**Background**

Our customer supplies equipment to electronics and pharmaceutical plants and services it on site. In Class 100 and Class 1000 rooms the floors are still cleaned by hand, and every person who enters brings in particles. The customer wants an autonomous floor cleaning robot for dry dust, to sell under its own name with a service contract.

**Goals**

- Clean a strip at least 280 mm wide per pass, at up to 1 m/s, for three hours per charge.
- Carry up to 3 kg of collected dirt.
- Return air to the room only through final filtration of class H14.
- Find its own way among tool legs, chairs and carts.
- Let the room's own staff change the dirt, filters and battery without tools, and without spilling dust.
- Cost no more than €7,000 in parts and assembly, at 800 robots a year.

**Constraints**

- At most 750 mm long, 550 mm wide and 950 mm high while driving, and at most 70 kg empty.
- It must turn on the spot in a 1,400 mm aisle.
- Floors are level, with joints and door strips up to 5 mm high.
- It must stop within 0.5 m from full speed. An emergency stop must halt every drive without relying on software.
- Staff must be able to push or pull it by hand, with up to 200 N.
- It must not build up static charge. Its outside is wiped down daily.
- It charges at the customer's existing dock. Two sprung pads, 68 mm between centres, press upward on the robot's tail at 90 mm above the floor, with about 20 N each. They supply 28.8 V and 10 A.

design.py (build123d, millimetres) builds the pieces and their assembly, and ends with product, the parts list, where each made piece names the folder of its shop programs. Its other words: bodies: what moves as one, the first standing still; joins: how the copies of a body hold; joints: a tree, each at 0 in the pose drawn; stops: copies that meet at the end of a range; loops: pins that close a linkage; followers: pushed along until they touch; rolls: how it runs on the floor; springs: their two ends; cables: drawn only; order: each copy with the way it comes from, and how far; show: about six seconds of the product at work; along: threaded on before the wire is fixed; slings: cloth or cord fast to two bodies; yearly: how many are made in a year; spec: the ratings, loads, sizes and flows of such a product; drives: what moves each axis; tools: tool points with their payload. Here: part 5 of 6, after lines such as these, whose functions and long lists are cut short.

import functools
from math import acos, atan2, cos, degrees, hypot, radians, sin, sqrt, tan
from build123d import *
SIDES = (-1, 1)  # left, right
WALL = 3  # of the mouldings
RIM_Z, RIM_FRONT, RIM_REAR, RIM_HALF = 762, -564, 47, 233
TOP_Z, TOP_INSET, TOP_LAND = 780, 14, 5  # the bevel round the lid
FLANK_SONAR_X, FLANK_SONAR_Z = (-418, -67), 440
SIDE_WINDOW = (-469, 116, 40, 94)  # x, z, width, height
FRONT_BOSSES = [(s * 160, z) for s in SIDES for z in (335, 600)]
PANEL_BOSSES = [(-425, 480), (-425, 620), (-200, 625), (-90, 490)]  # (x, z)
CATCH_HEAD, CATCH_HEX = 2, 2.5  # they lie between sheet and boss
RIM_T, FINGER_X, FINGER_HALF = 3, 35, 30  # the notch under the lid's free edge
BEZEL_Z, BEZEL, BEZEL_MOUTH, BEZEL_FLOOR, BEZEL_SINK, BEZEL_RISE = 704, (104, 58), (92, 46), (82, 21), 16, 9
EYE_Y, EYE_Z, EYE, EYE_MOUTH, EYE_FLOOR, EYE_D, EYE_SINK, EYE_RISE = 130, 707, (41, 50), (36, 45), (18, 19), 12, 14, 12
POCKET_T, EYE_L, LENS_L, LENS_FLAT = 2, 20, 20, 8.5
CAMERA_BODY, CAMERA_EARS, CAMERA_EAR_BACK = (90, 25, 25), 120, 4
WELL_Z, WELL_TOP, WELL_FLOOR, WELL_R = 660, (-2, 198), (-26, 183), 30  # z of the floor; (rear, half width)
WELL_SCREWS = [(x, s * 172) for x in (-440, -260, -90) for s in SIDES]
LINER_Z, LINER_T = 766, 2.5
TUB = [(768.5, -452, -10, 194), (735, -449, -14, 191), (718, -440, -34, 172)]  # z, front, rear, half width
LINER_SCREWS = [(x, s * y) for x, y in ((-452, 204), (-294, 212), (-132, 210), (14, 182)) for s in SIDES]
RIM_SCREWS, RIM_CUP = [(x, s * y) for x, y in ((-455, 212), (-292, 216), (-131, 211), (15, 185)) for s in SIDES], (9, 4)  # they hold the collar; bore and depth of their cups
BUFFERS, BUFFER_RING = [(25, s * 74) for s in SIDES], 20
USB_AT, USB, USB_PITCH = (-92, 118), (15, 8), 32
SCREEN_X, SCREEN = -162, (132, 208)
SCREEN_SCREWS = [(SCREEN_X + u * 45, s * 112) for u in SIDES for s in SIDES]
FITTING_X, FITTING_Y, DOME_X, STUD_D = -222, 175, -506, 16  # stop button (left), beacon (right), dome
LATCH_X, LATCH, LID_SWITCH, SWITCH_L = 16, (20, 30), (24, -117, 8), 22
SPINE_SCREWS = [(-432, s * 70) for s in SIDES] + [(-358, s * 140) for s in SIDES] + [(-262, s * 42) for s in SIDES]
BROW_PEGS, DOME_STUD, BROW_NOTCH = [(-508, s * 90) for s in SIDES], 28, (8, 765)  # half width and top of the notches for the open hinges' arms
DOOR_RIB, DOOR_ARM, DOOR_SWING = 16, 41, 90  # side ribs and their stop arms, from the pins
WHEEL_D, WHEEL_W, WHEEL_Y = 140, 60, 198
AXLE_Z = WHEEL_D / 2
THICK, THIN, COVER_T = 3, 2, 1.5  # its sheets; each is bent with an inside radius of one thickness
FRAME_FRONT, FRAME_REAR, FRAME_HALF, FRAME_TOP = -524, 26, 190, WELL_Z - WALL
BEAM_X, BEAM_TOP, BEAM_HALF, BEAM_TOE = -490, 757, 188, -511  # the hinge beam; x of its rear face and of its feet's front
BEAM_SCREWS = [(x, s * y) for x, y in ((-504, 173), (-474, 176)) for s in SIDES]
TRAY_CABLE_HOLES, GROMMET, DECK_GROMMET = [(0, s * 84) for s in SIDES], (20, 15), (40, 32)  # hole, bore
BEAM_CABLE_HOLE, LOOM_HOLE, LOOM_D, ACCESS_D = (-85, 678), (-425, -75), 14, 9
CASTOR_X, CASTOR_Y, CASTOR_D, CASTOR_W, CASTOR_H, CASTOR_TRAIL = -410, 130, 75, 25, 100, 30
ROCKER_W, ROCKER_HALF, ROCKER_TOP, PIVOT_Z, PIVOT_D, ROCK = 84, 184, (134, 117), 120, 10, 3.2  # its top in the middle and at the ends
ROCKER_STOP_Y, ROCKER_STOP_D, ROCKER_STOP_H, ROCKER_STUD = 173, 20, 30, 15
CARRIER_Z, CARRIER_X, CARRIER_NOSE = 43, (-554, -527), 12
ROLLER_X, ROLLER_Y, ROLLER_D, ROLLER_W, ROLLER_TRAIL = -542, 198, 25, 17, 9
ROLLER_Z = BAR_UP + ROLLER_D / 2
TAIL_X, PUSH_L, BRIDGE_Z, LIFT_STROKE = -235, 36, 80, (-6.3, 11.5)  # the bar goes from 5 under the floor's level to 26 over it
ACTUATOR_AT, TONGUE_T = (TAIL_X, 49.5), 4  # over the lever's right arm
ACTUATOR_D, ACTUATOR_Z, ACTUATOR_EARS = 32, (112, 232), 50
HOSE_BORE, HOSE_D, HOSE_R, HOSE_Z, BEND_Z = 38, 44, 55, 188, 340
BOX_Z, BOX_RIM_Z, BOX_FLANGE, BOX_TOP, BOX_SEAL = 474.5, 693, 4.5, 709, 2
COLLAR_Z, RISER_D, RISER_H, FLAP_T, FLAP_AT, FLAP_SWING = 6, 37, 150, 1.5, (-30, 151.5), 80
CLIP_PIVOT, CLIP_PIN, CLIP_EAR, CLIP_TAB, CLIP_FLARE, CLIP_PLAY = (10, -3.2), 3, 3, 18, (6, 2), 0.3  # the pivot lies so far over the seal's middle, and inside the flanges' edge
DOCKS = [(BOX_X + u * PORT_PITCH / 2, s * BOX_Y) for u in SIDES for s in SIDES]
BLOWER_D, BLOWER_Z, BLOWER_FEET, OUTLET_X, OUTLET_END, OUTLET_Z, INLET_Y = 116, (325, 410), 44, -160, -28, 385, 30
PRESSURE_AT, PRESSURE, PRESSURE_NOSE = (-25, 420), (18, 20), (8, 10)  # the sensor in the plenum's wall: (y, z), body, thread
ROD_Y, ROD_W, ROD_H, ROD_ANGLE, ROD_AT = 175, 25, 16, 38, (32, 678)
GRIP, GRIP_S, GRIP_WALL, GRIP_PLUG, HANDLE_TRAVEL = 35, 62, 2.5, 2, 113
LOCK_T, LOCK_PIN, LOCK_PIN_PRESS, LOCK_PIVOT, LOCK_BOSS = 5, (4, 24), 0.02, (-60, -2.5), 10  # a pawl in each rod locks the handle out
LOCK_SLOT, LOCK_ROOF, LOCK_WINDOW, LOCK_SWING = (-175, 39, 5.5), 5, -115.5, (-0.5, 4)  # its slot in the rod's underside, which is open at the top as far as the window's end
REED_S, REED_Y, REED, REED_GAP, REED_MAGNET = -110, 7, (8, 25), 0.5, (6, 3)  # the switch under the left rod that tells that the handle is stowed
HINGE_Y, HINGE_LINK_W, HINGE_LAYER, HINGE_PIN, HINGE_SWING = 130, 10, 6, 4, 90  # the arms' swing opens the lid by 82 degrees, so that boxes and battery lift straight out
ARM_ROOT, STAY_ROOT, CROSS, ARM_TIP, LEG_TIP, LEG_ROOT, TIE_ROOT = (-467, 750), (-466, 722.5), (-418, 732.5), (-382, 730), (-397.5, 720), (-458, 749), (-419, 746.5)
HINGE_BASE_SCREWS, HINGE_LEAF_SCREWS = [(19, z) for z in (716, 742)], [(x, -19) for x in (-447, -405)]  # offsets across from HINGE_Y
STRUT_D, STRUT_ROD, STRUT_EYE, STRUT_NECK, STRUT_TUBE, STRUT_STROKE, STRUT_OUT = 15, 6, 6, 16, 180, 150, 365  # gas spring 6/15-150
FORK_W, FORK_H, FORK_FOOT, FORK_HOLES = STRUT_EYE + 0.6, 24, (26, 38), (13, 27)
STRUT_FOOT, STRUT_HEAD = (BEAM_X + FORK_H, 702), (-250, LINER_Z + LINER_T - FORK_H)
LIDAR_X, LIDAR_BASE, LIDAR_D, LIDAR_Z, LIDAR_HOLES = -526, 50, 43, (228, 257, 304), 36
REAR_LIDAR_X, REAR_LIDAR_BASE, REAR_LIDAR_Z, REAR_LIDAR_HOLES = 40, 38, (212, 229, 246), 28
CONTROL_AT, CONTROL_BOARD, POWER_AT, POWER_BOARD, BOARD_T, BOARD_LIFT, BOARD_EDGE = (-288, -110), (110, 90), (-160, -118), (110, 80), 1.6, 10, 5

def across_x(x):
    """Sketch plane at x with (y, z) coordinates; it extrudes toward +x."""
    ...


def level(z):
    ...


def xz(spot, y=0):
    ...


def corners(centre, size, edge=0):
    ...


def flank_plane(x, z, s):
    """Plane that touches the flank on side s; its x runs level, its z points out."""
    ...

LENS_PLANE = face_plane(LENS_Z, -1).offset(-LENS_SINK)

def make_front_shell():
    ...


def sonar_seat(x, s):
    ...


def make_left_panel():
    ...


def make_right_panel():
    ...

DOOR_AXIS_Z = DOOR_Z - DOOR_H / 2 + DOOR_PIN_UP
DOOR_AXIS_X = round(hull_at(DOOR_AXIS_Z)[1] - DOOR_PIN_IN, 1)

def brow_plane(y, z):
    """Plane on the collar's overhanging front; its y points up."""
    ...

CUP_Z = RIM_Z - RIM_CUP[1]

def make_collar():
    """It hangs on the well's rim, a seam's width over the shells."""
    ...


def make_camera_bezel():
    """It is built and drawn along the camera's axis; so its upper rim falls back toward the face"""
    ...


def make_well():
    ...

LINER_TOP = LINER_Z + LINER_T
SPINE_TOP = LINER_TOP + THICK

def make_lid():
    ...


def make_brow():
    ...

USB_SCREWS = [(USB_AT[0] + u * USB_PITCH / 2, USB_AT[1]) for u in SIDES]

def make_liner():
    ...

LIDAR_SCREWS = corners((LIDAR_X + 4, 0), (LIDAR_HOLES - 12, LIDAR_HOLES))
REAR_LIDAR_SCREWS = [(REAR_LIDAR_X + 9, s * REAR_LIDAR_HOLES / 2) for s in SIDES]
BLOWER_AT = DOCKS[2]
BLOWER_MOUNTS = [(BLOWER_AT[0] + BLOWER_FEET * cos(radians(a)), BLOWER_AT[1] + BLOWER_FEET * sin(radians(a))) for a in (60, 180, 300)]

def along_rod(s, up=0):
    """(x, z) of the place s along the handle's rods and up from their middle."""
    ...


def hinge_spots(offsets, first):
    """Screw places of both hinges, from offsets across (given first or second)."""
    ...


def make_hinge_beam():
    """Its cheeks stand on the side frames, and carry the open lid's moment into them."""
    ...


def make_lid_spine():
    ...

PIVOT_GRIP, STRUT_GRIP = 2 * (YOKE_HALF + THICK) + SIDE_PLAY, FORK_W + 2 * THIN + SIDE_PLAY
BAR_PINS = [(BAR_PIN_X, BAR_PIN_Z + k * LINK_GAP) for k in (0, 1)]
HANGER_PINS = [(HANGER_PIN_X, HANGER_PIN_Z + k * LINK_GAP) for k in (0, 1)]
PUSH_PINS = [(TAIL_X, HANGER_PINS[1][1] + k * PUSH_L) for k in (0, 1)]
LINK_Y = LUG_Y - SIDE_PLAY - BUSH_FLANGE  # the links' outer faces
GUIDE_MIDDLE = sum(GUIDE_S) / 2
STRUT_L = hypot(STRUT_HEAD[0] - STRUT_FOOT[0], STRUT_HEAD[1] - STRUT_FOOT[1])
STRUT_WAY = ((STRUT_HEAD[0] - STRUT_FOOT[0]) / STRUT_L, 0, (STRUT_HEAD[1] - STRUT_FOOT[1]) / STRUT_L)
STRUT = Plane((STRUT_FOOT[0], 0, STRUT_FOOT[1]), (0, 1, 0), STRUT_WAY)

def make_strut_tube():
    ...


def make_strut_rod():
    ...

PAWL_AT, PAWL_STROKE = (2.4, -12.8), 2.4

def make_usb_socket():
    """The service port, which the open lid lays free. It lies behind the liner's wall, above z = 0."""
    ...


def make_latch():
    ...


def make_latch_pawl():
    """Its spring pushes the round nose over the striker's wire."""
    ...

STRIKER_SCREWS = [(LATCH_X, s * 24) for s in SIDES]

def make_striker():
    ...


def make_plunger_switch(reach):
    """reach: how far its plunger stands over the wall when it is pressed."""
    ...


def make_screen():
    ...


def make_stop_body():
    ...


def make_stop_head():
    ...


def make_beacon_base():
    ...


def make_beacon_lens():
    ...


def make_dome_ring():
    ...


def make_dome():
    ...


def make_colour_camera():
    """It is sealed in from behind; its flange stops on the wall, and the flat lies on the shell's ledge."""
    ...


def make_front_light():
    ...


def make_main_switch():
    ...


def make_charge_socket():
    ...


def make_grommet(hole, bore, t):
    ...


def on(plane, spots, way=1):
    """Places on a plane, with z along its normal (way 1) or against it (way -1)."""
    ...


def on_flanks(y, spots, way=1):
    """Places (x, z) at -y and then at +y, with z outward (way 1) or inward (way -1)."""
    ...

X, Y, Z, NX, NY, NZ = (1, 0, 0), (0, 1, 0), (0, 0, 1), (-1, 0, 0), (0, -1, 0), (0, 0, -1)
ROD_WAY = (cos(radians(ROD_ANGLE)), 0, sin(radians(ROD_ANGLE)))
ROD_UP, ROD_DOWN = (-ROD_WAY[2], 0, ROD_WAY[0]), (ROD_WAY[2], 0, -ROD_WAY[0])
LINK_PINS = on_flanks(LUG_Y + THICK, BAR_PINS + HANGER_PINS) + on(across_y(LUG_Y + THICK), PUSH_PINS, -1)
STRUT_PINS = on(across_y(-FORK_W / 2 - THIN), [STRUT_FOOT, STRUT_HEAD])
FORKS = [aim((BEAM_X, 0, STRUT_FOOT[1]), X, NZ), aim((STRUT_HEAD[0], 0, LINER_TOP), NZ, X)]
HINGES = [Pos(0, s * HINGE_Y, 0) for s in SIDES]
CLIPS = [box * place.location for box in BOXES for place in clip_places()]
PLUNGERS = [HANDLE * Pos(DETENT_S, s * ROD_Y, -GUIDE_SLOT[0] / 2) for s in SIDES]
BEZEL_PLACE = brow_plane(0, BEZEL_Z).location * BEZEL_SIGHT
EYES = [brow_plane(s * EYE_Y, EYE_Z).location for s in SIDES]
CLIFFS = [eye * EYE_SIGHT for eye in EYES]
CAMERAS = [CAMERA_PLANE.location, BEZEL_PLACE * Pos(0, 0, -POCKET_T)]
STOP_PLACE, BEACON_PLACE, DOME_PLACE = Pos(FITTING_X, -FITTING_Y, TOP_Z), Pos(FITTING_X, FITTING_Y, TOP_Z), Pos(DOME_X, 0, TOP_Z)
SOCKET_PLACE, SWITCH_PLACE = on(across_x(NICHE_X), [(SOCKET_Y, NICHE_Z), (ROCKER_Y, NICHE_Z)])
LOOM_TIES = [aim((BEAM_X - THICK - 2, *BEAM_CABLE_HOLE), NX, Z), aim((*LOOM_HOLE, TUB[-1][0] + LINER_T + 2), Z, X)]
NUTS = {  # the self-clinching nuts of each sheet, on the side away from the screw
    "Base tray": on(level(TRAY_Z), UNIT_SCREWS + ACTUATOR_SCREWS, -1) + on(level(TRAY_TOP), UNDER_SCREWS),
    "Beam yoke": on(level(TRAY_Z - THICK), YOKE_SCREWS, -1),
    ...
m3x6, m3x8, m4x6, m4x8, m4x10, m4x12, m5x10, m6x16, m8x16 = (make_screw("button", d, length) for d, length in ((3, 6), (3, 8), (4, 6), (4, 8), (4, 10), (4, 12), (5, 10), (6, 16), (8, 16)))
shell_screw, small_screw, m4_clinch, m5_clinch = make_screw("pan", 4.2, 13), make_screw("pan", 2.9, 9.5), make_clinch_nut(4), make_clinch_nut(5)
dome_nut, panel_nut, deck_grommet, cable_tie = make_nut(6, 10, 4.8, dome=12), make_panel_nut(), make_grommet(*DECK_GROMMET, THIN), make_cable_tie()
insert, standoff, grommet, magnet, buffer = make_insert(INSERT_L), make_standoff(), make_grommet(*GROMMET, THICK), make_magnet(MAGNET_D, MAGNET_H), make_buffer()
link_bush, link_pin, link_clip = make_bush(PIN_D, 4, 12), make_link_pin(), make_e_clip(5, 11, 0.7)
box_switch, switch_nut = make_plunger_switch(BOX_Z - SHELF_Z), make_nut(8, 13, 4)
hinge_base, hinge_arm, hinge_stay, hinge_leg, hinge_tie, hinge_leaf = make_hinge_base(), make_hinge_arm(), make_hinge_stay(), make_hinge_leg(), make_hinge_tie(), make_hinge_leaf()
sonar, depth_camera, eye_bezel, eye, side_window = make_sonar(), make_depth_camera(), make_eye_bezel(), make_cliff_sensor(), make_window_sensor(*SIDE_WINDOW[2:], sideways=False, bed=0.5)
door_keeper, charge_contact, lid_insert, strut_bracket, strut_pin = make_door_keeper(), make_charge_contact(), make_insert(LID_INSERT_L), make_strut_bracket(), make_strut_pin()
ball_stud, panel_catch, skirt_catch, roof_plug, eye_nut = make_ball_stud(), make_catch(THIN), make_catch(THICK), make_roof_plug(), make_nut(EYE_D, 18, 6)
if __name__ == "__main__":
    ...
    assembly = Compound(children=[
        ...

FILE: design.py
        SWITCH_PLACE * make_main_switch(),  # Main switch-1
        SOCKET_PLACE * make_charge_socket(),  # Charge socket-1
        Location() * make_front_shell(),  # Front shell-1
        *[place * shell_screw for place in on(across_x(FRAME_FRONT + THIN), FRONT_BOSSES)],  # Front screw
        Location() * make_front_light(),  # Front light-1
        LENS_PLANE.location * make_colour_camera(),  # Colour camera-1
        *[place * depth_camera for place in CAMERAS],  # Depth camera
        *[camera * place * small_screw for camera in CAMERAS for place in on(level(-CAMERA_EAR_BACK - 2), [(s * CAMERA_EARS / 2, 0) for s in SIDES], -1)],  # Camera screw
        Location() * make_left_panel(),  # Left panel-1
        Location() * make_right_panel(),  # Right panel-1
        *[place * ball_stud for place in on_flanks(FRAME_HALF + CATCH_HEAD + CATCH_HEX, PANEL_BOSSES, -1)],  # Panel stud
        *[sonar_seat(x, s).location * sonar for s in SIDES for x in FLANK_SONAR_X],  # Flank sonar
        Location() * make_collar(),  # Collar-1
        BEZEL_PLACE * make_camera_bezel(),  # Camera bezel-1
        *[place * eye_bezel for place in EYES],  # Eye bezel
        *[place * eye for place in CLIFFS],  # Cliff sensor
        *[place * Pos(0, 0, -POCKET_T) * Rot(180, 0, 0) * eye_nut for place in CLIFFS],  # Cliff sensor nut
        Location() * make_well(),  # Well-1
        *[place * m4x8 for place in on(level(WELL_Z), WELL_SCREWS)],  # Well screw
        *[place * shell_screw for place in on(level(CUP_Z), RIM_SCREWS)],  # Rim screw
        *[place * buffer for place in on(level(RIM_Z), BUFFERS, -1)],  # Lid buffer
        Pos(LATCH_X, 0, RIM_Z) * make_latch(),  # Latch body-1
        Pos(LATCH_X, 0, RIM_Z) * make_latch_pawl(),  # Latch pawl-1
        Pos(*LID_SWITCH[:2], RIM_Z) * make_plunger_switch(LINER_Z - RIM_Z),  # Lid switch-1
        Pos(*LID_SWITCH[:2], RIM_Z - RIM_T - 4) * switch_nut,  # Switch nut-1
        Location() * make_hinge_beam(),  # Hinge beam-1
        *[place * m4_clinch for place in NUTS["Hinge beam"]],  # Hinge beam nut
        on(across_x(BEAM_X), [BEAM_CABLE_HOLE])[0] * grommet,  # Beam grommet-1
        *[place * cable_tie for place in LOOM_TIES],  # Loom tie
        *[place * m4x8 for place in on(level(FRAME_TOP + THICK), BEAM_SCREWS)],  # Beam screw
        Location() * make_brow(),  # Brow-1
        DOME_PLACE * make_dome_ring(),  # Dome camera base-1
        DOME_PLACE * make_dome(),  # Dome camera-1
        *[place * hinge_base for place in HINGES],  # Hinge base
        *[place * hinge_arm for place in HINGES],  # Hinge arm
        *[place * hinge_stay for place in HINGES],  # Hinge stay
        *[place * hinge_leg for place in HINGES],  # Hinge leg
        *[place * hinge_tie for place in HINGES],  # Hinge tie
        *[place * hinge_leaf for place in HINGES],  # Hinge leaf
        *[place * m4x8 for place in on(across_x(BEAM_X - THICK), hinge_spots(HINGE_BASE_SCREWS, True), -1)],  # Hinge base screw
        *[place * m4x10 for place in on(level(LINER_TOP - 3), hinge_spots(HINGE_LEAF_SCREWS, False), -1)],  # Hinge leaf screw
        *[fork * Rot(0, 0, turn) * strut_bracket for fork in FORKS for turn in (0, 180)],  # Strut bracket
        *[fork * place * m4x8 for fork in FORKS for place in on(level(THIN), corners((0, 0), FORK_HOLES))],  # Strut screw
        *[place * strut_pin for place in STRUT_PINS],  # Strut pin
        *[place * Pos(0, 0, -STRUT_GRIP - 0.75) * Rot(0, 0, 90) * link_clip for place in STRUT_PINS],  # Strut clip
        STRUT.location * make_strut_tube(),  # Gas spring tube-1
        STRUT.location * make_strut_rod(),  # Gas spring rod-1
        Location() * make_lid(),  # Lid-1
        Location() * make_lid_spine(),  # Lid spine-1
        *[place * m4_clinch for place in NUTS["Lid spine"]],  # Lid spine nut
        *[place * lid_insert for place in on(level(SPINE_TOP), SPINE_SCREWS, -1)],  # Lid insert
        *[place * m4x8 for place in on(level(LINER_TOP), SPINE_SCREWS, -1)],  # Spine screw
        Location() * make_liner(),  # Liner-1
        *[place * small_screw for place in on(level(LINER_Z), LINER_SCREWS, -1) + on(level(LINER_Z - 1.5), STRIKER_SCREWS, -1)],  # Liner screw
        Pos(LATCH_X, 0, LINER_Z) * make_striker(),  # Striker-1
        on(level(TUB[-1][0]), [LOOM_HOLE], -1)[0] * make_grommet(*GROMMET, LINER_T),  # Liner grommet-1
        Pos(*USB_AT, TUB[-1][0] + LINER_T) * make_usb_socket(),  # USB socket-1
        *[place * m3x8 for place in on(level(TUB[-1][0]), USB_SCREWS, -1)],  # USB screw
        Pos(SCREEN_X, 0, TOP_Z) * make_screen(),  # Screen-1
        *[place * small_screw for place in on(level(LINER_TOP - 1.5), SCREEN_SCREWS, -1)],  # Screen screw
        STOP_PLACE * make_stop_body(),  # Stop button body-1
        STOP_PLACE * make_stop_head(),  # Stop button head-1
        BEACON_PLACE * make_beacon_base(),  # Beacon base-1
        BEACON_PLACE * make_beacon_lens(),  # Beacon lens-1
        *[place * Pos(0, 0, -WALL) * panel_nut for place in (STOP_PLACE, BEACON_PLACE, SOCKET_PLACE)],  # Panel nut
    ])


# ==== The product

def copies(name, *numbers):
    return [f"{name}-{n}" for n in numbers]


def every(name, last, first=1):
    return copies(name, *range(first, last + 1))


def made(folder, material, finish, **more):
    return {"folder": folder, "material": material, "finish": finish, **more}


def bought(name, material, finish, grams, *threads, **more):
    return {"bought": name, "material": material, "finish": finish, "grams": grams, **({"threads": list(threads)} if threads else {}), **more}


def thread(male, d, start, end, pitch=None):
    return {"male": male, "d": d, "pitch": pitch or {3: 0.5, 4: 0.7, 5: 0.8, 6: 1}[d], "from": list(start), "to": list(end)}


def tapped(d, plane, spots, depth):
    """Threads from the plane along its normal."""
    return [thread(False, d, plane.from_local_coords(spot), plane.from_local_coords((*spot, depth))) for spot in spots]


def stud(d, length, pitch=None):
    return thread(True, d, (0, 0, 0), (0, 0, -length), pitch)


WHITE, BLACK, RED, SMOKE, GLASS = "white plastic", "#2b2b2d plastic", "#a8322e plastic", "#55575a plastic", "#08080a plastic"
ZINC, STAINLESS, PAINT = "zinc steel", "stainless steel", "black paint"
STEEL, SHEET, SS304, ALU = "mild steel S235", "steel DC01", "stainless steel 304", "aluminium 6061-T6"
HUB_MOTOR = "hub servo motor 5.5 inch, brushless 24 V 150 W, 4.5 N m, 1024-line encoder"

CASTOR = "plate castor 75 x 25, static-dissipative polyurethane, 75 kg"
ROLLER = "stem swivel castor M6, 25 x 17 polyurethane, 15 kg"
ACTUATOR = "in-line screw actuator 24 V 12 W, 150 N, stroke 20, self-locking, with end switches"
BLOWER = "brushless vacuum blower motor 24 V 250 W with driver and thermal cut-out, 38 mm ports"
HINGE = "seven-pivot scissor torque hinge 1 N m with end stop, stainless"
GAS_SPRING = "gas spring with eyes 6/15, stroke 150, length 365, 100 N"
PLUNGER = "ball plunger M6 x 14, slot, steel, 7 to 14 N"
DUST_BAG = "nonwoven dust bag 2 litres with rubber riser and non-return flap"
STOP_BUTTON = "emergency stop button M16 with legend ring, twist release, 2 NC"
DRIVER_UNIT = "dual servo driver 24 V, 2 x 15 A, 30 A peak, CAN, with soft start, enable input and a travel-permit input for each direction; when one falls it brakes, and when disabled it then frees the wheels"
BATTERY = "LiFePO4 battery 25.6 V 40 Ah with protection board, thermistor, common charge and discharge port on a floating blind-mate socket, and fixing ear"
HOSE = "antistatic polyurethane suction hose, 38 mm bore"
SCREWS = {  # machine screws are bought with a patch of thread locker, all but the thumb screws
    "ISO7380 M3x6": ["Board"], "ISO7380 M3x8": ["Lidar", "USB"], "ISO7380 M4x6": ["Blower"], "ISO7380 M4x10": ["Actuator", "Hinge leaf"], "ISO7380 M4x12": ["Contact", "Guide", "Battery post"],
    "ISO7380 M4x8": ["Nozzle", "Unit", "Deck", "Shelf", "Cradle", "Plug", "Dock", "Housing", "Speaker", "Well", "Beam", "Hinge base", "Strut", "Spine", "Elbow", "Earth", "Terminal"],
    "ISO7380 M5x10": ["Hanger", "Bumper beam"], "ISO7380 M6x16": ["Post"], "ISO7380 M8x16": ["Castor"], "ISO4762 M4x20": ["Contact block"], "ISO4762 M5x10": ["Stop"], "ISO4762 M6x30": ["Cap"], "ISO4762 M8x20": ["Block"],
    "TAPPING 4.2x13": ["Strap", "Nose", "Rear", "Front", "Rim"], "TAPPING 2.9x9.5": ["Camera", "Liner", "Screen", "Keeper"],
}

PIECES = {
    "Nose": made("nose", "ABS", WHITE),  # all ABS from here to the dock, and the PC of the boxes with their lids and clips, is of a static-dissipative grade
    "Front shell": made("front_shell", "ABS", WHITE),
    "Left panel": made("left_panel", "ABS", WHITE),
    "Right panel": made("right_panel", "ABS", WHITE),
    "Left skirt": made("left_skirt", "ABS", BLACK),
    "Right skirt": made("right_skirt", "ABS", BLACK),
    "Rear shell": made("rear_shell", "ABS", BLACK),
    "Rear door": made("rear_door", "ABS", BLACK),
    "Collar": made("collar", "ABS", BLACK),
    "Camera bezel": made("camera_bezel", "ABS", BLACK),
    "Eye bezel": made("eye_bezel", "ABS", BLACK),
    "Well": made("well", "ABS", BLACK),
    "Brow": made("brow", "ABS", BLACK),
    "Lid": made("lid", "ABS", BLACK),
    "Liner": made("liner", "ABS", BLACK),
    "Nozzle": made("nozzle", "ABS", BLACK),
    "Lip": made("lip", "rubber NBR", "#5a1f1c rubber"),
    "Filter housing": made("filter_housing", "ABS", BLACK),
    "Filter cover": made("filter_cover", "ABS", BLACK),
    "Dock": made("dock", "ABS", BLACK),
    "Red box": made("red_box", "PC", RED),
    "Grey box": made("grey_box", "PC", SMOKE),
    "Red box lid": made("box_lid", "PC", RED),
    "Grey box lid": made("box_lid", "PC", SMOKE),
    "Red clip": made("box_clip", "PC", RED, flexible=True),
    "Grey clip": made("box_clip", "PC", SMOKE, flexible=True),
    "Box seal": made("box_seal", "foam", "black foam"),
    "Dock seal": made("dock_seal", "foam", "black foam"),
    "Filter seal": made("filter_seal", "foam", "black foam"),
    "Cover seal": made("cover_seal", "foam", "black foam"),
    "Grille seal": made("grille_seal", "foam", "black foam"),
    "Base tray": made("base_tray", SHEET, PAINT),
    "Rocking beam": made("rocking_beam", SHEET, ZINC),
    "Beam yoke": made("beam_yoke", SHEET, ZINC),
    "Link hanger": made("link_hanger", SHEET, ZINC),
    "Bumper beam": made("bumper_beam", SHEET, ZINC),
    "Deck": made("deck", "aluminium 5052-H32", "white paint"),
    "Left frame": made("left_frame", SHEET, ZINC),
    "Right frame": made("right_frame", SHEET, ZINC),
    "Shelf": made("shelf", SHEET, ZINC),
    "Battery cradle": made("battery_cradle", SHEET, ZINC),
    "Hinge beam": made("hinge_beam", SHEET, PAINT, threads=[thread(False, STUD_D, (DOME_X, 0, BEAM_TOP), (DOME_X, 0, BEAM_TOP - THICK), 1)]),
    "Strut bracket": made("strut_bracket", SHEET, ZINC),
    "Lid spine": made("lid_spine", SHEET, ZINC),
    "Carrier": made("carrier", SS304, STAINLESS),
    "Lower link": made("lower_link", SS304, STAINLESS),
    "Push link": made("push_link", SS304, STAINLESS),
    "Lift lever": made("lift_lever", SS304, STAINLESS),
    "Door keeper": made("door_keeper", SS304, STAINLESS),
    "Charge contact": made("charge_contact", "copper", "nickel"),
    "Axle block": made("axle_block", ALU, PAINT),
    "Axle cap": made("axle_cap", ALU, PAINT),
    "Handle guide": made("handle_guide", "acetal (POM)", BLACK),
    "Contact block": made("contact_block", "phenolic laminate", BLACK),
    "Post": made("post", ALU, "aluminium"),
    "Battery post": made("battery_post", ALU, "aluminium"),
    "Handle rod": made("handle_rod", ALU, PAINT),
    "Grip": made("grip", ALU, PAINT),
    "Handle pawl": made("handle_pawl", SS304, "blackened steel"),
    "Pawl spring": made("pawl_spring", SS304, STAINLESS),
    "Pivot pin": made("pivot_pin", "stainless steel 303", STAINLESS),
    "Link pin": made("link_pin", "stainless steel 303", STAINLESS),
    "Strut pin": made("strut_pin", "stainless steel 303", STAINLESS),
    "Control board": made("control_board", "FR4", "green"),
    "Power board": made("power_board", "FR4", "green"),

    "Hub shaft": bought(HUB_MOTOR, "steel C45", "steel", 330),
    "Hub stator": bought(HUB_MOTOR, "electrical steel M270-35A", "copper", 1150),
    "Hub encoder": bought(HUB_MOTOR, "FR4", "green", 15),
    "Hub bearing inner ring": bought(HUB_MOTOR, "bearing steel 100Cr6", "steel", 12),
    "Hub bearing outer ring": bought(HUB_MOTOR, "bearing steel 100Cr6", "steel", 27),
    "Hub rotor": bought(HUB_MOTOR, STEEL, "aluminium", 800),
    "Hub outer cover": bought(HUB_MOTOR, "aluminium A380", "aluminium", 190),
    "Hub inner cover": bought(HUB_MOTOR, "aluminium A380", "aluminium", 170),
    "Hub seal": bought(HUB_MOTOR, "rubber NBR", "black rubber", 3),
    "Tyre": bought(HUB_MOTOR, "TPU", "#77787c plastic", 300),
    "Castor plate": bought(CASTOR, ZINC, ZINC, 153),
    "Castor fork": bought(CASTOR, ZINC, ZINC, 194),
    "Castor wheel": bought(CASTOR, "TPU", "grey plastic", 87),
    "Roller stem": bought(ROLLER, ZINC, ZINC, 9, thread(True, 6, (0, 0, 0), (0, 0, 8))),
    "Roller fork": bought(ROLLER, ZINC, ZINC, 22),
    "Roller wheel": bought(ROLLER, "TPU", "#4a2c26 plastic", 11),
    "Actuator body": bought(ACTUATOR, "aluminium 6063-T6", "aluminium", 260),
    "Actuator rod": bought(ACTUATOR, SS304, STAINLESS, 40),
    "Blower housing": bought(BLOWER, "PBT-GF30", BLACK, 900, *tapped(4, level(BLOWER_Z[0]), [(x - BLOWER_AT[0], y - BLOWER_AT[1]) for x, y in BLOWER_MOUNTS], 12)),
    "Blower rotor": bought(BLOWER, "aluminium 5052-H32", "aluminium", 250),
    "Blower mount": bought("anti-vibration bobbin 15 x 15, male-female M4", "rubber", "black rubber", 8, thread(False, 4, (0, 0, 0), (0, 0, 6)), thread(True, 4, (0, 0, 15), (0, 0, 25))),
    "Rocker stop": bought("rubber stop buffer 20 x 30, stud M6 x 15", "rubber", "black rubber", 18, thread(True, 6, (0, 0, 0), (0, 0, ROCKER_STUD))),
    "Hinge base": bought(HINGE, SS304, STAINLESS, 80, *tapped(4, across_x(BEAM_X), HINGE_BASE_SCREWS, 6)),
    "Hinge arm": bought(HINGE, SS304, STAINLESS, 42),
    "Hinge stay": bought(HINGE, SS304, STAINLESS, 36),
    "Hinge leg": bought(HINGE, SS304, STAINLESS, 34),
    "Hinge tie": bought(HINGE, SS304, STAINLESS, 23),
    "Hinge leaf": bought(HINGE, SS304, STAINLESS, 80),
    "Gas spring tube": bought(GAS_SPRING, STEEL, PAINT, 90),
    "Gas spring rod": bought(GAS_SPRING, "steel C45", "chrome", 47),
    "Plunger body": bought(PLUNGER, STEEL, "blackened steel", 2.4, stud(6, 14)),
    "Plunger ball": bought(PLUNGER, "bearing steel 100Cr6", "steel", 0.2),
    "Latch body": bought("grabber catch for a wire striker, 45 N", "zinc", ZINC, 45),
    "Latch pawl": bought("grabber catch for a wire striker, 45 N", "acetal (POM)", BLACK, 0.3),
    "Striker": bought("wire striker on a plate, 3 mm", SS304, STAINLESS, 11),
    "Stop button body": bought(STOP_BUTTON, "PA6", BLACK, 10, stud(STUD_D, 12, 1)),
    "Stop button head": bought(STOP_BUTTON, "PA6", "#d0202a plastic", 6),
    "Beacon base": bought("LED beacon 45 mm, 12 V 2 W", "PC", "#b9babd plastic", 40, stud(STUD_D, 12, 1)),
    "Beacon lens": bought("LED beacon 45 mm, 12 V 2 W", "PC", WHITE, 15),
    "Dome camera base": bought("fisheye dome camera 40 mm, USB 5 V 1 W", ALU, "aluminium", 25, stud(STUD_D, DOME_STUD, 1)),
    "Dome camera": bought("fisheye dome camera 40 mm, USB 5 V 1 W", "PC", GLASS, 20),
    "Panel nut": bought("panel nut M16 x 1", "brass C360", "nickel", 4, thread(False, STUD_D, (0, 0, 0), (0, 0, -4), 1)),
    "Charge socket": bought("circular socket GX16, 3 pins, 10 A", "zinc", "nickel", 14, stud(STUD_D, 12, 1)),
    "Main switch": bought("rocker switch 19 x 13, 30 V 10 A", "PA6", BLACK, 4),
    "Lid switch": bought("plunger door switch M8, 24 V 1 A", "PA6", "grey plastic", 4, stud(LID_SWITCH[2], 12, 0.75)),
    "Box switch": bought("plunger door switch M8, long plunger, 2 N, 24 V 1 A", "PA6", "grey plastic", 4, stud(LID_SWITCH[2], 12, 0.75)),
    "Handle switch": bought("reed switch M8 x 1 x 25 with lead, make contact, 24 V 0.5 A", "PA6", BLACK, 3, stud(*REED, 1)),
    "Pressure sensor": bought("air pressure sensor M8 x 1 with face seal, 0 to 2 kPa, RS-485, 5 V 0.1 W", "PBT-GF30", BLACK, 9, thread(True, PRESSURE_NOSE[0], (0, 0, 0), (0, 0, PRESSURE_NOSE[1]), 1)),
    "Screen": bought("touch screen 9 inch, USB-C, 12 V 5 W", "glass", "#c9d8e8 plastic", 380),
    "Front lidar": bought("laser scanner 270 degrees, 25 m, Ethernet, 12 V 4 W", "PC", GLASS, 210, *tapped(3, level(LIDAR_Z[0]), [(x - LIDAR_X, y) for x, y in LIDAR_SCREWS], 8)),
    "Rear lidar": bought("laser scanner 12 m, serial, 5 V 1 W", "PC", GLASS, 45, *tapped(3, level(REAR_LIDAR_Z[0]), [(x - REAR_LIDAR_X, y) for x, y in REAR_LIDAR_SCREWS], 8)),
    "Depth camera": bought("depth camera 90 x 25 x 25, USB 5 V 2 W", ALU, GLASS, 75),
    "Colour camera": bought("camera module 15 mm with flange, USB 5 V 1 W", "ABS", GLASS, 8),
    "Cliff sensor": bought("time-of-flight range sensor M12 x 1, RS-485, 5 V 0.2 W", "ABS", GLASS, 5, stud(EYE_D, EYE_L, 1)),
    "Nose sonar": bought("snap-in ultrasonic sensor 22 mm, RS-485, 5 V 0.1 W", "ABS", GLASS, 12),
    "Flank sonar": bought("snap-in ultrasonic sensor 22 mm, RS-485, 5 V 0.1 W", "ABS", GLASS, 12),
    "Dock sensor": bought("infrared docking sensor, RS-485, 5 V 0.2 W", "PC", GLASS, 10),
    "Nose sensor": bought("infrared range sensor for low obstacles, RS-485, 5 V 0.2 W", "PC", GLASS, 10),
    "Wall sensor": bought("infrared line range sensor, RS-485, 5 V 0.5 W", "PC", GLASS, 35),
    "Front bumper": bought("self-adhesive safety edge 15 x 5, break contact, 24 V 0.5 A", "rubber EPDM", "black rubber", 45),
    "Rear bumper": bought("self-adhesive safety edge 15 x 5, break contact, 24 V 0.5 A", "rubber EPDM", "black rubber", 42),
    "Front light": bought("LED light bar with plug lead, blue, 12 V 1.5 W", "PC", "#3aa8f0 plastic", 8),
    "Left tail light": bought("LED light bar with plug lead, red, 12 V 1 W", "PC", "#f0184a plastic", 7),
    "Right tail light": bought("LED light bar with plug lead, red, 12 V 1 W", "PC", "#f0184a plastic", 7),
    "Speaker": bought("boxed speaker 8 ohm 3 W", "ABS", BLACK, 30),
    "Battery": bought(BATTERY, "aluminium 5052-H32", PAINT, 9000),
    "Battery bow": bought(BATTERY, SS304, STAINLESS, 45),
    "Battery plug": bought("blind-mate battery connector 60 A, 2 + 4 poles", "PBT-GF30", BLACK, 45),
    "Computer": bought("fanless navigation computer 12 V 25 W", "aluminium 6063-T6", "aluminium", 750),
    "Servo driver": bought(DRIVER_UNIT, "aluminium 6063-T6", PAINT, 420),
    "Contactor": bought("DC contactor 100 A, coil 24 V 2 W", "PBT-GF30", BLACK, 190),
    "Fuse block": bought("fuse block with 40 A and 15 A fuses on a common battery bar, and return bar", "PBT-GF30", BLACK, 130),
    "Diode module": bought("dual Schottky diode module, common cathode, 45 V 2 x 30 A", "PBT-GF30", BLACK, 35),
    "Ring terminal": bought("crimp ring terminal M4, 2.5 mm2", "copper", "nickel", 1.1),
    "Terminal washer": bought("spring lock washer M4, DIN 127 B, 4.1 x 7.6 x 0.9", "spring steel", ZINC, 0.2),
    "USB socket": bought("panel-mount USB socket with lead, 5 V 0.5 A", "PVC", BLACK, 9, *tapped(3, Plane.XY, [(u * USB_PITCH / 2, 0) for u in SIDES], 8)),
    "Suction hose": bought(HOSE, "TPU", "dark grey plastic", 300, tube=HOSE_D),  # all six have a thin wall on a wire helix, drawn smooth
    "Cross hose": bought(HOSE, "TPU", "dark grey plastic", 160, tube=HOSE_D),
    "Inlet hose": bought(HOSE, "TPU", "dark grey plastic", 20, tube=HOSE_D),
    "Outlet hose": bought(HOSE, "TPU", "dark grey plastic", 55, tube=HOSE_D),
    "Left exhaust hose": bought(HOSE, "TPU", "dark grey plastic", 120, tube=HOSE_D),
    "Right exhaust hose": bought(HOSE, "TPU", "dark grey plastic", 120, tube=HOSE_D),
    "Exhaust elbow": bought("flanged hose elbow 90 degrees, 38 mm", "PP", BLACK, 21),
    "Nozzle cuff": bought("antistatic polyurethane cuff for 38 mm hose", "TPU", "dark grey plastic", 18),
    "Hose clamp": bought("spring band hose clamp 44, band 12 x 0.8", "spring steel", ZINC, 11, flexible=True),
    "HEPA filter": bought("H14 mini-pleat filter cassette 230 x 130 x 70 with pull handle", "ABS", WHITE, 420),
    "Prefilter": bought("M-class pleated prefilter cartridge with rubber collar", "felt", "white felt", 160),  # polyester nonwoven
    "Dust bag": bought(DUST_BAG, "felt", "white felt", 30),  # polypropylene nonwoven
    "Bag riser": bought(DUST_BAG, "rubber", "grey rubber", 45),
    "Bag flap": bought(DUST_BAG, "rubber", "grey rubber", 2.5),
    "Relief valve": bought("snap-in vacuum relief valve 16 mm, opens at 0.08 bar", "acetal (POM)", "grey plastic", 3),
    "Box strap": bought("flat case handle 158 mm", "PVC", BLACK, 14),
    "Strap cap": bought("end cap for a flat case handle", SHEET, "chrome", 5),
    "Grip plug": bought("flat-headed ribbed plug for square tube 35 x 2.5", "LDPE", BLACK, 4.5),
    "Pivot bush": bought("flanged plain bush 10 x 12 x 7, flange 18, plastic", "PA6", "dark grey plastic", 0.56),
    "Link bush": bought("flanged plain bush 6 x 8 x 4, flange 12, plastic", "PA6", "dark grey plastic", 0.22),
    "Tray grommet": bought("push-in rubber grommet 20 x 15 for 3 mm sheet", "rubber", "black rubber", 2.2, flexible=True),
    "Beam grommet": bought("push-in rubber grommet 20 x 15 for 3 mm sheet", "rubber", "black rubber", 2.2, flexible=True),
    "Liner grommet": bought("push-in rubber grommet 20 x 15 for 2.5 mm sheet", "rubber", "black rubber", 2.1, flexible=True),
    "Panel catch": bought("conductive rubber grommet for a ball stud, hole 9, 2 mm sheet, 30 N", "rubber", "black rubber", 0.6, flexible=True),
    "Skirt catch": bought("conductive rubber grommet for a ball stud, hole 9, 3 mm sheet, 30 N", "rubber", "black rubber", 0.6, flexible=True),
    **{f"{shell} stud": bought("ball stud 5.7 with thread-forming shank 4.2 x 10", STEEL, ZINC, 3.3, stud(4.2, 10, -1.89)) for shell in ("Panel", "Skirt")},
    "Roof plug": bought("domed snap-in hole plug 25", "PA6", BLACK, 2.2),
    "Deck grommet": bought("push-in rubber grommet 40 x 32 for 2 mm sheet", "rubber", "black rubber", 5.5, flexible=True),
    "Loom tie": bought("cable tie 3.6 x 140, nylon, 180 N", "PA6", WHITE, 0.4, flexible=True),  # PA66
    "Standoff": bought("brass standoff M3 x 10, male-female", "brass C360", "brass", 2.2, stud(3, 6), thread(False, 3, (0, 0, BOARD_LIFT), (0, 0, BOARD_LIFT - 6))),
    "Thumb screw": bought("knurled thumb screw M4 x 25, low, head 16 x 3.5", "stainless steel 303", STAINLESS, 7.6, stud(4, 25)),
    "Battery knob": bought("knurled thumb screw M4 x 16, low, head 16 x 3.5", "stainless steel 303", STAINLESS, 6.7, stud(4, 16)),
    "Castor nut": {"bought": "ISO7040 M8"},
    "Rocker stop nut": {"bought": "ISO7040 M6"},
    "Switch nut": {"bought": "ISO4035 M8x0.75"},
    "Box switch nut": {"bought": "ISO4035 M8x0.75"},
    "Handle switch nut": {"bought": "ISO4035 M8x1"},
    "Pressure sensor nut": {"bought": "ISO4035 M8x1"},
    "Terminal nut": {"bought": "CLINCH M4"},
    "Pawl pin": {"bought": "ISO2338 4x24"},
    "Cliff sensor nut": {"bought": "ISO4035 M12x1"},
    "Roller nut": {"bought": "DIN1587 M6"},
    "Insert": {"bought": "INSERT M4x8"},
    "Lid insert": {"bought": "INSERT M4x6"},
    "Pivot clip": {"bought": "DIN6799 8"},
    "Link clip": {"bought": "DIN6799 5"},
    "Strut clip": {"bought": "DIN6799 5"},
    "Magnet": {"bought": "MAGNET 10x3"},
    "Handle magnet": {"bought": "MAGNET 6x3"},
    "Lid buffer": {"bought": "FOOT 10x4"},
    **{f"{sheet} nut": {"bought": "CLINCH M5" if sheet in ("Beam yoke", "Link hanger", "Bumper beam") else "CLINCH M4"} for sheet in NUTS},
    **{f"{role} screw": {"bought": size} for size, roles in SCREWS.items() for role in roles},
}

HANDS = ((1, -1, "left"), (2, 1, "right"))  # copy's number, side, word
HUB_FIXED, HUB_TURNING = ("Hub shaft", "Hub stator", "Hub encoder"), ("Hub rotor", "Hub outer cover", "Hub inner cover", "Hub seal", "Tyre")
HINGE_LINKS = ("arm", "stay", "leg", "tie")
COLOURS = ((1, "Grey", ["Prefilter-1"]), (2, "Red", ["Bag riser-1", "Dust bag-1", "Bag flap-1"]))

BODIES = {
    "frame": ["Base tray-1"],
    **{f"{word} wheel": [f"{name}-{n}" for name in HUB_TURNING] + every("Hub bearing outer ring", 2 * n, 2 * n - 1) for n, _, word in HANDS},
    "beam": ["Rocking beam-1", *every("Pivot bush", 2), *every("Castor plate", 2), *every("Castor screw", 8), *every("Castor nut", 8)],
    **{f"{word} {kind.lower()} {part}": [f"{kind} {part}-{n}"] for n, _, word in HANDS for kind in ("Castor", "Roller") for part in ("fork", "wheel")},
    "actuator rod": ["Actuator rod-1"],
    "push link": ["Push link-1", *every("Link pin", 10, 9), *every("Link clip", 10, 9)],
    "lever": ["Lift lever-1", *copies("Link bush", 2, 4, 6, 8, 9)],
    "lower link": ["Lower link-1", *copies("Link bush", 1, 3, 5, 7)],
    "bar": ["Carrier-1", "Nozzle-1", "Lip-1", *every("Insert", 2), *every("Nozzle screw", 2), *every("Roller stem", 2), *every("Roller nut", 2), *copies("Link pin", 1, 2, 5, 6), *copies("Link clip", 1, 2, 5, 6), "Nozzle cuff-1", "Hose clamp-8"],
    "impeller": ["Blower rotor-1"],
    "handle": [*every("Handle rod", 2), "Grip-1", *every("Grip plug", 2), *every("Stop screw", 2), *every("Pawl pin", 2), *every("Pawl spring", 2), "Handle magnet-1"],
    **{f"{word} detent": [f"Plunger ball-{n}"] for n, _, word in HANDS},
    **{f"{word} handle pawl": [f"Handle pawl-{n}"] for n, _, word in HANDS},
    "bag flap": ["Bag flap-1"],
    "door": ["Rear door-1", "Magnet-2"],
    **{f"{word} hinge {link}": [f"Hinge {link}-{n}"] for n, _, word in HANDS for link in HINGE_LINKS},
    "lid": ["Lid-1", "Liner-1", "Lid spine-1", "Screen-1", "Striker-1", "Stop button body-1", "Beacon base-1", "Beacon lens-1", "Strut pin-2", "Strut clip-2", "Loom tie-2", *every("Panel nut", 2), *every("Hinge leaf", 2),
            *every("Lid spine nut", 8), *every("Strut bracket", 4, 3), *every("Strut screw", 8, 5),
            *every("Hinge leaf screw", 4), *every("Lid insert", 6), *every("Spine screw", 6), *every("Liner screw", 10), *every("Screen screw", 4), "Liner grommet-1", "USB socket-1", *every("USB screw", 2)],
    "gas spring tube": ["Gas spring tube-1"],
    "gas spring rod": ["Gas spring rod-1"],
    "stop button": ["Stop button head-1"],
    "pawl": ["Latch pawl-1"],
}


def joint(name, kind, parent, child, at, axis, travel=None, **more):
    return {"name": name, "type": kind, "on": parent, "moves": child, "at": list(at), "axis": list(axis), **({"range": list(travel)} if travel else {}), **more}


def loop(first, second, at):
    return {"between": [first, second], "at": list(at), "axis": list(Y)}


JOINTS = [
    *[joint(f"{word} wheel", "hinge", "frame", f"{word} wheel", (0, s * WHEEL_Y, AXLE_Z), NY) for _, s, word in HANDS],
    joint("rocking beam", "hinge", "frame", "beam", (CASTOR_X, 0, PIVOT_Z), X, (-ROCK, ROCK), holds_by="load"),
    *[joint(f"{word} castor swivel", "hinge", "beam", f"{word} castor fork", (CASTOR_X, s * CASTOR_Y, CASTOR_H), Z) for _, s, word in HANDS],
    *[joint(f"{word} castor wheel", "hinge", f"{word} castor fork", f"{word} castor wheel", (CASTOR_X + CASTOR_TRAIL, s * CASTOR_Y, CASTOR_D / 2), NY) for _, s, word in HANDS],
    joint("bar lift", "slide", "frame", "actuator rod", (*ACTUATOR_AT, ACTUATOR_Z[0]), NZ, LIFT_STROKE),
    joint("bar float", "turn-slide", "actuator rod", "push link", xz(PUSH_PINS[1], ACTUATOR_AT[1]), NZ, about=list(Y), range={"slide": [0, LIFT_STROKE[1]]}),
    joint("lever", "hinge", "frame", "lever", xz(HANGER_PINS[1]), Y),
    joint("bar", "hinge", "lever", "bar", xz(BAR_PINS[1]), Y),
    joint("lower link", "hinge", "frame", "lower link", xz(HANGER_PINS[0]), Y),
    *[joint(f"{word} roller swivel", "hinge", "bar", f"{word} roller fork", (ROLLER_X, s * ROLLER_Y, CARRIER_Z), Z) for _, s, word in HANDS],
    *[joint(f"{word} roller wheel", "hinge", f"{word} roller fork", f"{word} roller wheel", (ROLLER_X - ROLLER_TRAIL, s * ROLLER_Y, ROLLER_Z), NY) for _, s, word in HANDS],
    joint("blower", "hinge", "frame", "impeller", (*BLOWER_AT, BLOWER_Z[0]), Z),
    joint("handle", "slide", "frame", "handle", xz(along_rod(GUIDE_MIDDLE)), ROD_WAY, (0, HANDLE_TRAVEL), holds_by=["Plunger ball-1", "Handle rod-1"]),
    *[joint(f"{word} detent", "slide", "frame", f"{word} detent", PLUNGERS[n - 1].position, ROD_UP, (-1, 0)) for n, _, word in HANDS],
    *[joint(f"{word} handle lock", "hinge", "handle", f"{word} handle pawl", xz(along_rod(*LOCK_PIVOT), s * ROD_Y), Y, LOCK_SWING) for _, s, word in HANDS],
    joint("bag flap", "hinge", "frame", "bag flap", (DOCKS[3][0] + FLAP_AT[0], DOCKS[3][1], BOX_Z + FLAP_AT[1]), NY, (0, FLAP_SWING), holds_by="load"),
    joint("door", "hinge", "frame", "door", (DOOR_AXIS_X, 0, DOOR_AXIS_Z), Y, (0, DOOR_SWING), holds_by="hand"),  # its magnets keep it shut and its weight keeps it open
    # The gas spring lifts the lid and holds it open, the latch holds it shut; the hinges' friction only helps
    joint("lid", "hinge", "frame", "left hinge arm", xz(ARM_ROOT, -HINGE_Y), NY, (0, HINGE_SWING), holds_by=["Hinge base-1", "Hinge arm-1"]),
    joint("right hinge arm", "hinge", "frame", "right hinge arm", xz(ARM_ROOT, HINGE_Y), NY),
    *[joint(f"{word} hinge stay", "hinge", "frame", f"{word} hinge stay", xz(STAY_ROOT, s * HINGE_Y), NY) for _, s, word in HANDS],
    *[joint(f"{word} hinge leg", "hinge", f"{word} hinge arm", f"{word} hinge leg", xz(CROSS, s * HINGE_Y), NY) for _, s, word in HANDS],
    *[joint(f"{word} hinge tie", "hinge", f"{word} hinge arm", f"{word} hinge tie", xz(ARM_TIP, s * HINGE_Y), NY) for _, s, word in HANDS],
    joint("lid leaf", "hinge", "left hinge leg", "lid", xz(LEG_ROOT, -HINGE_Y), NY),
    joint("gas spring foot", "hinge", "frame", "gas spring rod", xz(STRUT_FOOT), NY),
    joint("gas spring", "slide", "gas spring rod", "gas spring tube", xz(STRUT_FOOT), STRUT_WAY, (STRUT_OUT - STRUT_STROKE - STRUT_L, STRUT_OUT - STRUT_L), holds_by=["Gas spring tube-1", "Gas spring rod-1"]),  # by its gas
    joint("latch", "slide", "frame", "pawl", (LATCH_X + PAWL_AT[0], 0, RIM_Z + PAWL_AT[1]), X, (0, PAWL_STROKE)),
    joint("stop button", "slide", "lid", "stop button", STOP_PLACE.position, NZ, (0, 4), holds_by=["Stop button body-1", "Stop button head-1"]),
]
LOOPS = [
    loop("push link", "lever", xz(PUSH_PINS[0], LINK_Y)),
    loop("lower link", "bar", xz(BAR_PINS[0])),
    *[loop(f"{word} hinge stay", f"{word} hinge leg", xz(LEG_TIP, s * HINGE_Y)) for _, s, word in HANDS],
    *[loop(f"{word} hinge tie", "lid", xz(TIE_ROOT, s * HINGE_Y)) for _, s, word in HANDS],
    loop("right hinge leg", "lid", xz(LEG_ROOT, HINGE_Y)),
    loop("gas spring tube", "lid", xz(STRUT_HEAD)),
]


def joined(how, host, *guests):
    return [[guest, host, how] for guest in guests]


JOINS = [
    *joined("snap", "Base tray-1", *every("Tray grommet", 2), *every("Skirt catch", 8)), *joined("snap", "Hinge beam-1", "Beam grommet-1"), *joined("snap", "Liner-1", "Liner grommet-1"),
    *joined("snap", "Deck-1", *every("Deck grommet", 6), *every("Roof plug", 2)), *[[f"{shell} stud-{k}", f"{shell} catch-{k}", "snap"] for shell in ("Panel", "Skirt") for k in range(1, 9)],
    *[join for n, _, word in HANDS for join in ([f"Grille seal-{n}", f"{word.title()} frame-1", "glue"], *joined("snap", f"{word.title()} frame-1", *every("Panel catch", 4 * n, 4 * n - 3)))],
    *[join for sheet, places in NUTS.items() for join in joined("press", f"{sheet}-1", *every(f"{sheet} nut", len(places)))],  # clinched: the sheet flows into the nut's groove
    *joined("press", "Rocking beam-1", *every("Pivot bush", 2)), *joined("press", "Lift lever-1", *copies("Link bush", 2, 4, 6, 8, 9)),
    *joined("press", "Lower link-1", *copies("Link bush", 1, 3, 5, 7)),
    ["Pivot clip-1", "Pivot pin-1", "snap"], *[[f"{kind} clip-{k + 1}", f"{kind} pin-{k + 1}", "snap"] for kind, places in (("Link", LINK_PINS), ("Strut", STRUT_PINS)) for k in range(len(places))],
    *[[f"Axle cap-{n}", f"Hub shaft-{n}", "clamp"] for n, _, _ in HANDS],
    *joined("press", "Nozzle-1", *every("Insert", 2)), *joined("press", "Filter housing-1", *every("Insert", 6, 3)), *joined("press", "Lid-1", *every("Lid insert", 6)),  # knurled and set hot
    *joined("press", "Nozzle-1", "Lip-1"), *joined("glue", "Filter housing-1", "Filter seal-1", "Cover seal-1"), *joined("glue", "Filter cover-1", "Magnet-1"), *joined("glue", "Rear door-1", "Magnet-2"),
    *[[f"Dock seal-{k}", f"Dock-{k}", "glue"] for k in range(1, 5)],
    *[[f"Hose clamp-{k + 1}", f"{name} hose-1", "clamp"] for k, name in enumerate(("Suction", "Cross", "Cross", "Inlet", "Inlet", "Outlet", "Outlet"))],
    # Hoses, the cuff and the collars of bag and prefilter are stretched over their spigots
    *[[f"{name} hose-1", other, "press"] for name, others in (("Suction", ["Dock-4"]), ("Cross", every("Dock", 2)), ("Inlet", ["Dock-3", "Blower housing-1"]), ("Outlet", ["Blower housing-1", "Filter housing-1"])) for other in others],
    *[[f"{word.title()} exhaust hose-1", other, "press"] for n, _, word in HANDS for other in ("Filter housing-1", f"Exhaust elbow-{n}")],
    *[[f"Hose clamp-{k}", f"{word.title()} exhaust hose-1", "clamp"] for n, _, word in HANDS for k in (2 * n + 7, 2 * n + 8)],
    ["Nozzle cuff-1", "Nozzle-1", "press"], ["Hose clamp-8", "Nozzle cuff-1", "clamp"], ["Suction hose-1", "Nozzle cuff-1", "glue"],
    *[join for n, colour, inside in COLOURS for join in (
        [f"Box seal-{n}", f"{colour} box lid-1", "glue"], [f"Relief valve-{n}", f"{colour} box lid-1", "snap"], [inside[0], f"{colour} box-1", "press"],
        *joined("snap", f"{colour} box lid-1", *every(f"{colour} clip", 4)), *joined("snap", f"{colour} box-1", *every(f"{colour} clip", 4)),
        *[[f"{colour} box-1", f"Dock-{k}", "rests"] for k in (n, n + 2)])],
    ["Battery bow-1", "Battery-1", "press"],
    *joined("weld", "Grip-1", *every("Handle rod", 2)), *joined("press", "Grip-1", *every("Grip plug", 2)), *joined("glue", "Handle rod-1", "Handle magnet-1"),
    *[join for n, _, _ in HANDS for join in ([f"Pawl pin-{n}", f"Handle rod-{n}", "press"], [f"Terminal nut-{n}", f"Charge contact-{n}", "press"])],
    *joined("glue", "Nose-1", "Front bumper-1", "Nose sensor-1", *every("Wall sensor", 2)), *joined("snap", "Nose-1", *every("Nose sonar", 2)),
    *joined("glue", "Rear shell-1", "Rear bumper-1", "Left tail light-1", "Right tail light-1", "Dock sensor-1"), *joined("snap", "Rear shell-1", "Main switch-1"),
    *joined("glue", "Front shell-1", "Front light-1", "Colour camera-1"),
    *joined("snap", "Left panel-1", *every("Flank sonar", 2)), *joined("snap", "Right panel-1", *every("Flank sonar", 4, 3)),
    *joined("glue", "Collar-1", "Camera bezel-1", *every("Eye bezel", 2)),
    *joined("snap", "Well-1", "Latch body-1"), *joined("glue", "Well-1", *every("Lid buffer", 2)),
]


def put(names, way=None, travel=30, **more):
    return {"put": [names] if isinstance(names, str) else list(names), **({"from": list(way), "travel": travel} if way else {}), **more}


def put_pairs(name, count, way=1, travel=30, first=1):
    """The left half of the copies, then the right half, from outside (way 1) or from inside (way -1)."""
    return [put(every(name, first - 1 + n * count // 2, first + (n - 1) * count // 2), (0, s * way, 0), travel) for n, s, _ in HANDS]


def group(name, steps, way, travel, **more):
    return [{"group": name, "steps": steps}, put(f"@{name}", way, travel, **more)]


def pin_steps(kind, places, *numbers):
    planes = {k: Plane(places[k - 1]) for k in numbers}
    return [step for k, plane in planes.items() for step in (put(f"{kind} pin-{k}", plane.z_dir, 14), put(f"{kind} clip-{k}", -plane.y_dir, 12))]


def link_pin_steps(*numbers):
    return pin_steps("Link", LINK_PINS, *numbers)


def clinch_steps(sheet):
    """The sheet, and its nuts, which are pressed in side by side."""
    sides = {}
    for k, place in enumerate(NUTS[sheet]):
        sides.setdefault(tuple(round(v) for v in Plane(place).z_dir), []).append(f"{sheet} nut-{k + 1}")
    return [put(f"{sheet}-1"), *[put(nuts, side, 5) for side, nuts in sides.items()]]


def put_clinched(sheet, way, travel=30):
    return group(sheet.lower(), clinch_steps(sheet), way, travel)


def clip_steps(colour, places):
    """Each clip is snapped into the lid's ears while it stands open, and swung down."""
    return [put(f"{colour} clip-{k}", Z, 25, turn={"at": list((place * Pos(0, *CLIP_PIVOT)).position), "axis": list(-Plane(place).x_dir), "angle": 45}) for k, place in enumerate(places, 1)]


def frame_steps(n, s, word):
    """A side frame with all that it carries."""
    out, inward = (0, s, 0), (0, -s, 0)
    return group(f"{word} frame", [
        *clinch_steps(f"{word.title()} frame"), put([*every("Panel catch", 4 * n, 4 * n - 3), f"Grille seal-{n}"], out, 10), put(f"Exhaust elbow-{n}", inward), put(every("Elbow screw", 2 * n, 2 * n - 1), inward)], out, 60)


BROW_IN, CAMERA_IN, CLIFF_OUT = tuple(-brow_plane(0, BEZEL_Z).z_dir), tuple(-Plane(BEZEL_PLACE).z_dir), Plane(CLIFFS[0]).z_dir
ORDER = [
    *clinch_steps("Base tray"),
    put(every("Tray grommet", 2), Z, 10), *put_pairs("Skirt catch", 8, travel=10),
    put(["Speaker-1", "Ring terminal-3"], NZ), put([*every("Speaker screw", 2), "Earth screw-1"], NZ),
    put(every("Axle block", 2), NZ), put(every("Block screw", 8), Z),
    put(every("Post", 6), Z), put(every("Post screw", 6), NZ),
    *put_clinched("Beam yoke", NZ), *put_clinched("Link hanger", NZ), put(every("Hanger screw", 12), Z),
    put(every("Rocker stop", 2), NZ), put(every("Rocker stop nut", 2), Z),
    *group("contacts", [
        put("Contact block-1"),
        *[step for n, _, word in HANDS for step in group(f"{word} shoe", [put(f"Charge contact-{n}"), put(f"Terminal nut-{n}", X, 5)], None, 0, path=[[-3, 0, 0], [0, 0, -60]])],
        put(every("Contact screw", 4), NX), put(every("Ring terminal", 2), NX), put(every("Terminal washer", 2), NX), put(every("Terminal screw", 2), NX)], NZ, 30),
    put(every("Contact block screw", 2), NZ, 60),
    put("Front lidar-1", Z), put("Rear lidar-1", Z), put(every("Lidar screw", 6), NZ, 12),
    *[put([f"{name}-{n}" for name in HUB_FIXED + HUB_TURNING] + [f"Hub bearing {ring} ring-{k}" for ring in ("inner", "outer") for k in (2 * n - 1, 2 * n)], NZ, 100) for n, _, _ in HANDS],
    put(every("Axle cap", 2), NZ), put(every("Cap screw", 8), NZ, 40),

    *group("beam", [
        put("Rocking beam-1"), put("Pivot bush-1", NX, 12), put("Pivot bush-2", X, 12),
        *[put([f"Castor {part}-{n}" for part in ("plate", "fork", "wheel")], NZ) for n, _, _ in HANDS],
        put(every("Castor screw", 8), NZ, 18), put(every("Castor nut", 8), Z, 15)], NZ, 60),
    put("Pivot pin-1", X, 100), put("Pivot clip-1", NZ, 16),
    *group("lever", [put("Lift lever-1"), put(copies("Link bush", 2, 4), NY, 8), put(copies("Link bush", 6, 8, 9), Y, 8)], NZ, 80), *link_pin_steps(4, 8),
    *group("lower link", [put("Lower link-1"), put(copies("Link bush", 1, 3), NY, 8), put(copies("Link bush", 5, 7), Y, 8)], NZ, 40), *link_pin_steps(3, 7),
    *group("bar", [
        put("Nozzle-1"), put(every("Insert", 2), Z, 12), put("Lip-1", NZ), put("Carrier-1", Z, 40), put(every("Nozzle screw", 2), Z),
        *[put([f"Roller {part}-{n}" for part in ("stem", "fork", "wheel")], NZ) for n, _, _ in HANDS], put(every("Roller nut", 2), Z, 15),
        put("Nozzle cuff-1", Z), put("Hose clamp-8", in_place="opened")], NX, 80), *link_pin_steps(1, 2, 5, 6),
    *put_clinched("Bumper beam", NX, 220), *put_pairs("Bumper beam screw", 4),
    put(["Actuator body-1", "Actuator rod-1"], Z, 90), put(every("Actuator screw", 2), Z), put("Push link-1", Y), *link_pin_steps(9, 10),
    put(["Computer-1", "Servo driver-1", "Contactor-1", "Fuse block-1", "Diode module-1"], Z, 60), put(every("Unit screw", 14), Z),
    put(every("Standoff", 8), Z), put(["Control board-1", "Power board-1"], Z), put(every("Board screw", 8), Z),
    *group("nose", [
        put("Nose-1"), put(every("Nose sonar", 2), NX), put("Nose sensor-1", X), *[put(f"Wall sensor-{n}", -flank_plane(*SIDE_WINDOW[:2], s).z_dir) for n, s, _ in HANDS], put("Front bumper-1", NX, 80)], NX, 330),
    put(every("Nose screw", 4), path=[[260, 0, 0], [0, 0, 200]]),
    *group("upper frame", [
        put("Deck-1"), put(every("Deck grommet", 6), Z, 10), put(every("Roof plug", 2), NZ, 12),
        *group("blower", [put(["Blower housing-1", "Blower rotor-1"]), put(every("Blower mount", 3), NZ), put("Inlet hose-1", Z, 40), put("Outlet hose-1", Y, 40)], Z, 30),
        put(every("Blower screw", 3), NZ),
        *group("shelf", [
            *clinch_steps("Shelf"), put(every("Dock", 4), Z, 40), put(every("Dock screw", 8), Z), put(every("Dock seal", 4), Z), put(every("Box switch", 2), Z), put(every("Box switch nut", 2), NZ),
            *put_clinched("Battery cradle", Z, 40), put(every("Cradle screw", 4), Z), put("Battery plug-1", NZ), put(every("Plug screw", 2), NZ),
            put("Battery post-1", Z), put("Battery post screw-1", NZ), put("Cross hose-1", NZ, 160),
            *[step for hand in HANDS for step in frame_steps(*hand)], *put_pairs("Shelf screw", 6)], Z, 160),
        put(every("Deck screw", 4), NZ),
        *group("filter housing", [put("Filter housing-1"), put(every("Insert", 6, 3), X, 12), put("Pressure sensor-1", NX), put("Pressure sensor nut-1", X, 110), put(["Filter seal-1", "Cover seal-1"], X, 90)], X, 130),
        put(every("Housing screw", 4), X), put(every("Hose clamp", 7, 2), in_place="opened")], Z, 60),
    put(every("Post screw", 12, 7), Z),
    put(["Left exhaust hose-1", "Right exhaust hose-1"], in_place="threaded"), put(every("Hose clamp", 12, 9), in_place="opened"),
    put("HEPA filter-1", X, 90), *group("filter cover", [put("Filter cover-1"), put("Magnet-1", X, 10)], X, 30), put(every("Thumb screw", 4), X, 40),
    *group("left guide", [put("Handle guide-1"), put("Handle switch-1", ROD_DOWN), put("Handle switch nut-1", ROD_DOWN)], Y, 40), put("Handle guide-2", NY, 40), *put_pairs("Guide screw", 8),
    *group("rear shell", [
        put("Rear shell-1"), put("Main switch-1", X, 70), put("Charge socket-1", X, 70), put("Panel nut-3", NX), put(["Left tail light-1", "Right tail light-1", "Dock sensor-1"], NX, 60), put("Rear bumper-1", X, 60),
        *group("door", [put("Rear door-1"), put("Magnet-2", NX, 10)], NX, 130), put(every("Door keeper", 2), NX), put(every("Keeper screw", 4), NX)], X, 140),
    *[put(every("Rear screw", 2 * n, 2 * n - 1), path=[[-20, 0, 0], [0, s * 10, 0], [0, 0, 450]]) for n, s, _ in HANDS], *[put(f"Rear screw-{4 + n}", path=[[-55, 0, 0], [0, s * 200, 0]]) for n, s, _ in HANDS],
    put("Suction hose-1", in_place="threaded"), put("Hose clamp-1", in_place="opened"),
    *group("handle", [
        put("Grip-1"), put(every("Handle rod", 2), [-k for k in ROD_WAY]), *put_pairs("Grip plug", 2),
        put(["Handle magnet-1", *every("Pawl spring", 2)], ROD_DOWN), put(every("Handle pawl", 2), ROD_DOWN), *put_pairs("Pawl pin", 2)], ROD_WAY, 350), *put_pairs("Stop screw", 2),
    *[put([f"Plunger body-{n}", f"Plunger ball-{n}"], path=[[20 * k for k in ROD_DOWN], [0, -s * 40, 0], [0, 0, 200]]) for n, s, _ in HANDS],
    *group("front shell", [put("Front shell-1"), put(["Front light-1", "Colour camera-1"], X), put("Depth camera-1", X, 40), put(every("Camera screw", 2), X)], NX, 160),
    *[put(every("Front screw", 2 * n, 2 * n - 1), path=[[15, 0, 0], [0, -s * 10, 0], [0, 0, 450]]) for n, s, _ in HANDS],
    *[step for n, s, word in HANDS for step in group(f"{word} panel", [
        put(f"{word.title()} panel-1"), put(every("Flank sonar", 2 * n, 2 * n - 1), (0, s, 0)), put(every("Panel stud", 4 * n, 4 * n - 3), (0, -s, 0))], (0, s, 0), 80)],
    *[step for n, s, word in HANDS for step in group(f"{word} skirt", [put(f"{word.title()} skirt-1"), put(every("Skirt stud", 4 * n, 4 * n - 3), (0, -s, 0))], (0, s, 0), 60)],
    *group("well", [
        put("Well-1"), put(["Latch body-1", "Latch pawl-1"], Z), put("Lid switch-1", Z), put("Switch nut-1", NZ), put(every("Lid buffer", 2), Z),
        *group("collar", [
            put("Collar-1"), put(["Camera bezel-1", *every("Eye bezel", 2)], BROW_IN), put(every("Cliff sensor", 2), CLIFF_OUT, 45), put(every("Cliff sensor nut", 2), -CLIFF_OUT, 25),
            put("Depth camera-2", CAMERA_IN), put(every("Camera screw", 4, 3), CAMERA_IN)], NZ, 120),
        put(every("Rim screw", 8), Z)], Z, 120),
    put(every("Well screw", 6), Z),
    put(["Battery-1", "Battery bow-1"], Z, 390), put("Battery knob-1", Z),
    *[step for n, colour, inside in COLOURS for step in group(f"{colour.lower()} box", [
        put(f"{colour} box-1"), put(inside, Z, 220),
        *group(f"{colour.lower()} box lid", [put(f"{colour} box lid-1"), put(f"Box seal-{n}", NZ), put([f"Relief valve-{n}", f"Box strap-{n}"], Z), put(every("Strap cap", 2 * n, 2 * n - 1), Z), put(every("Strap screw", 2 * n, 2 * n - 1), Z)], Z, 30),
        *clip_steps(colour, CLIPS[4 * n - 4:4 * n])], Z, 300)],
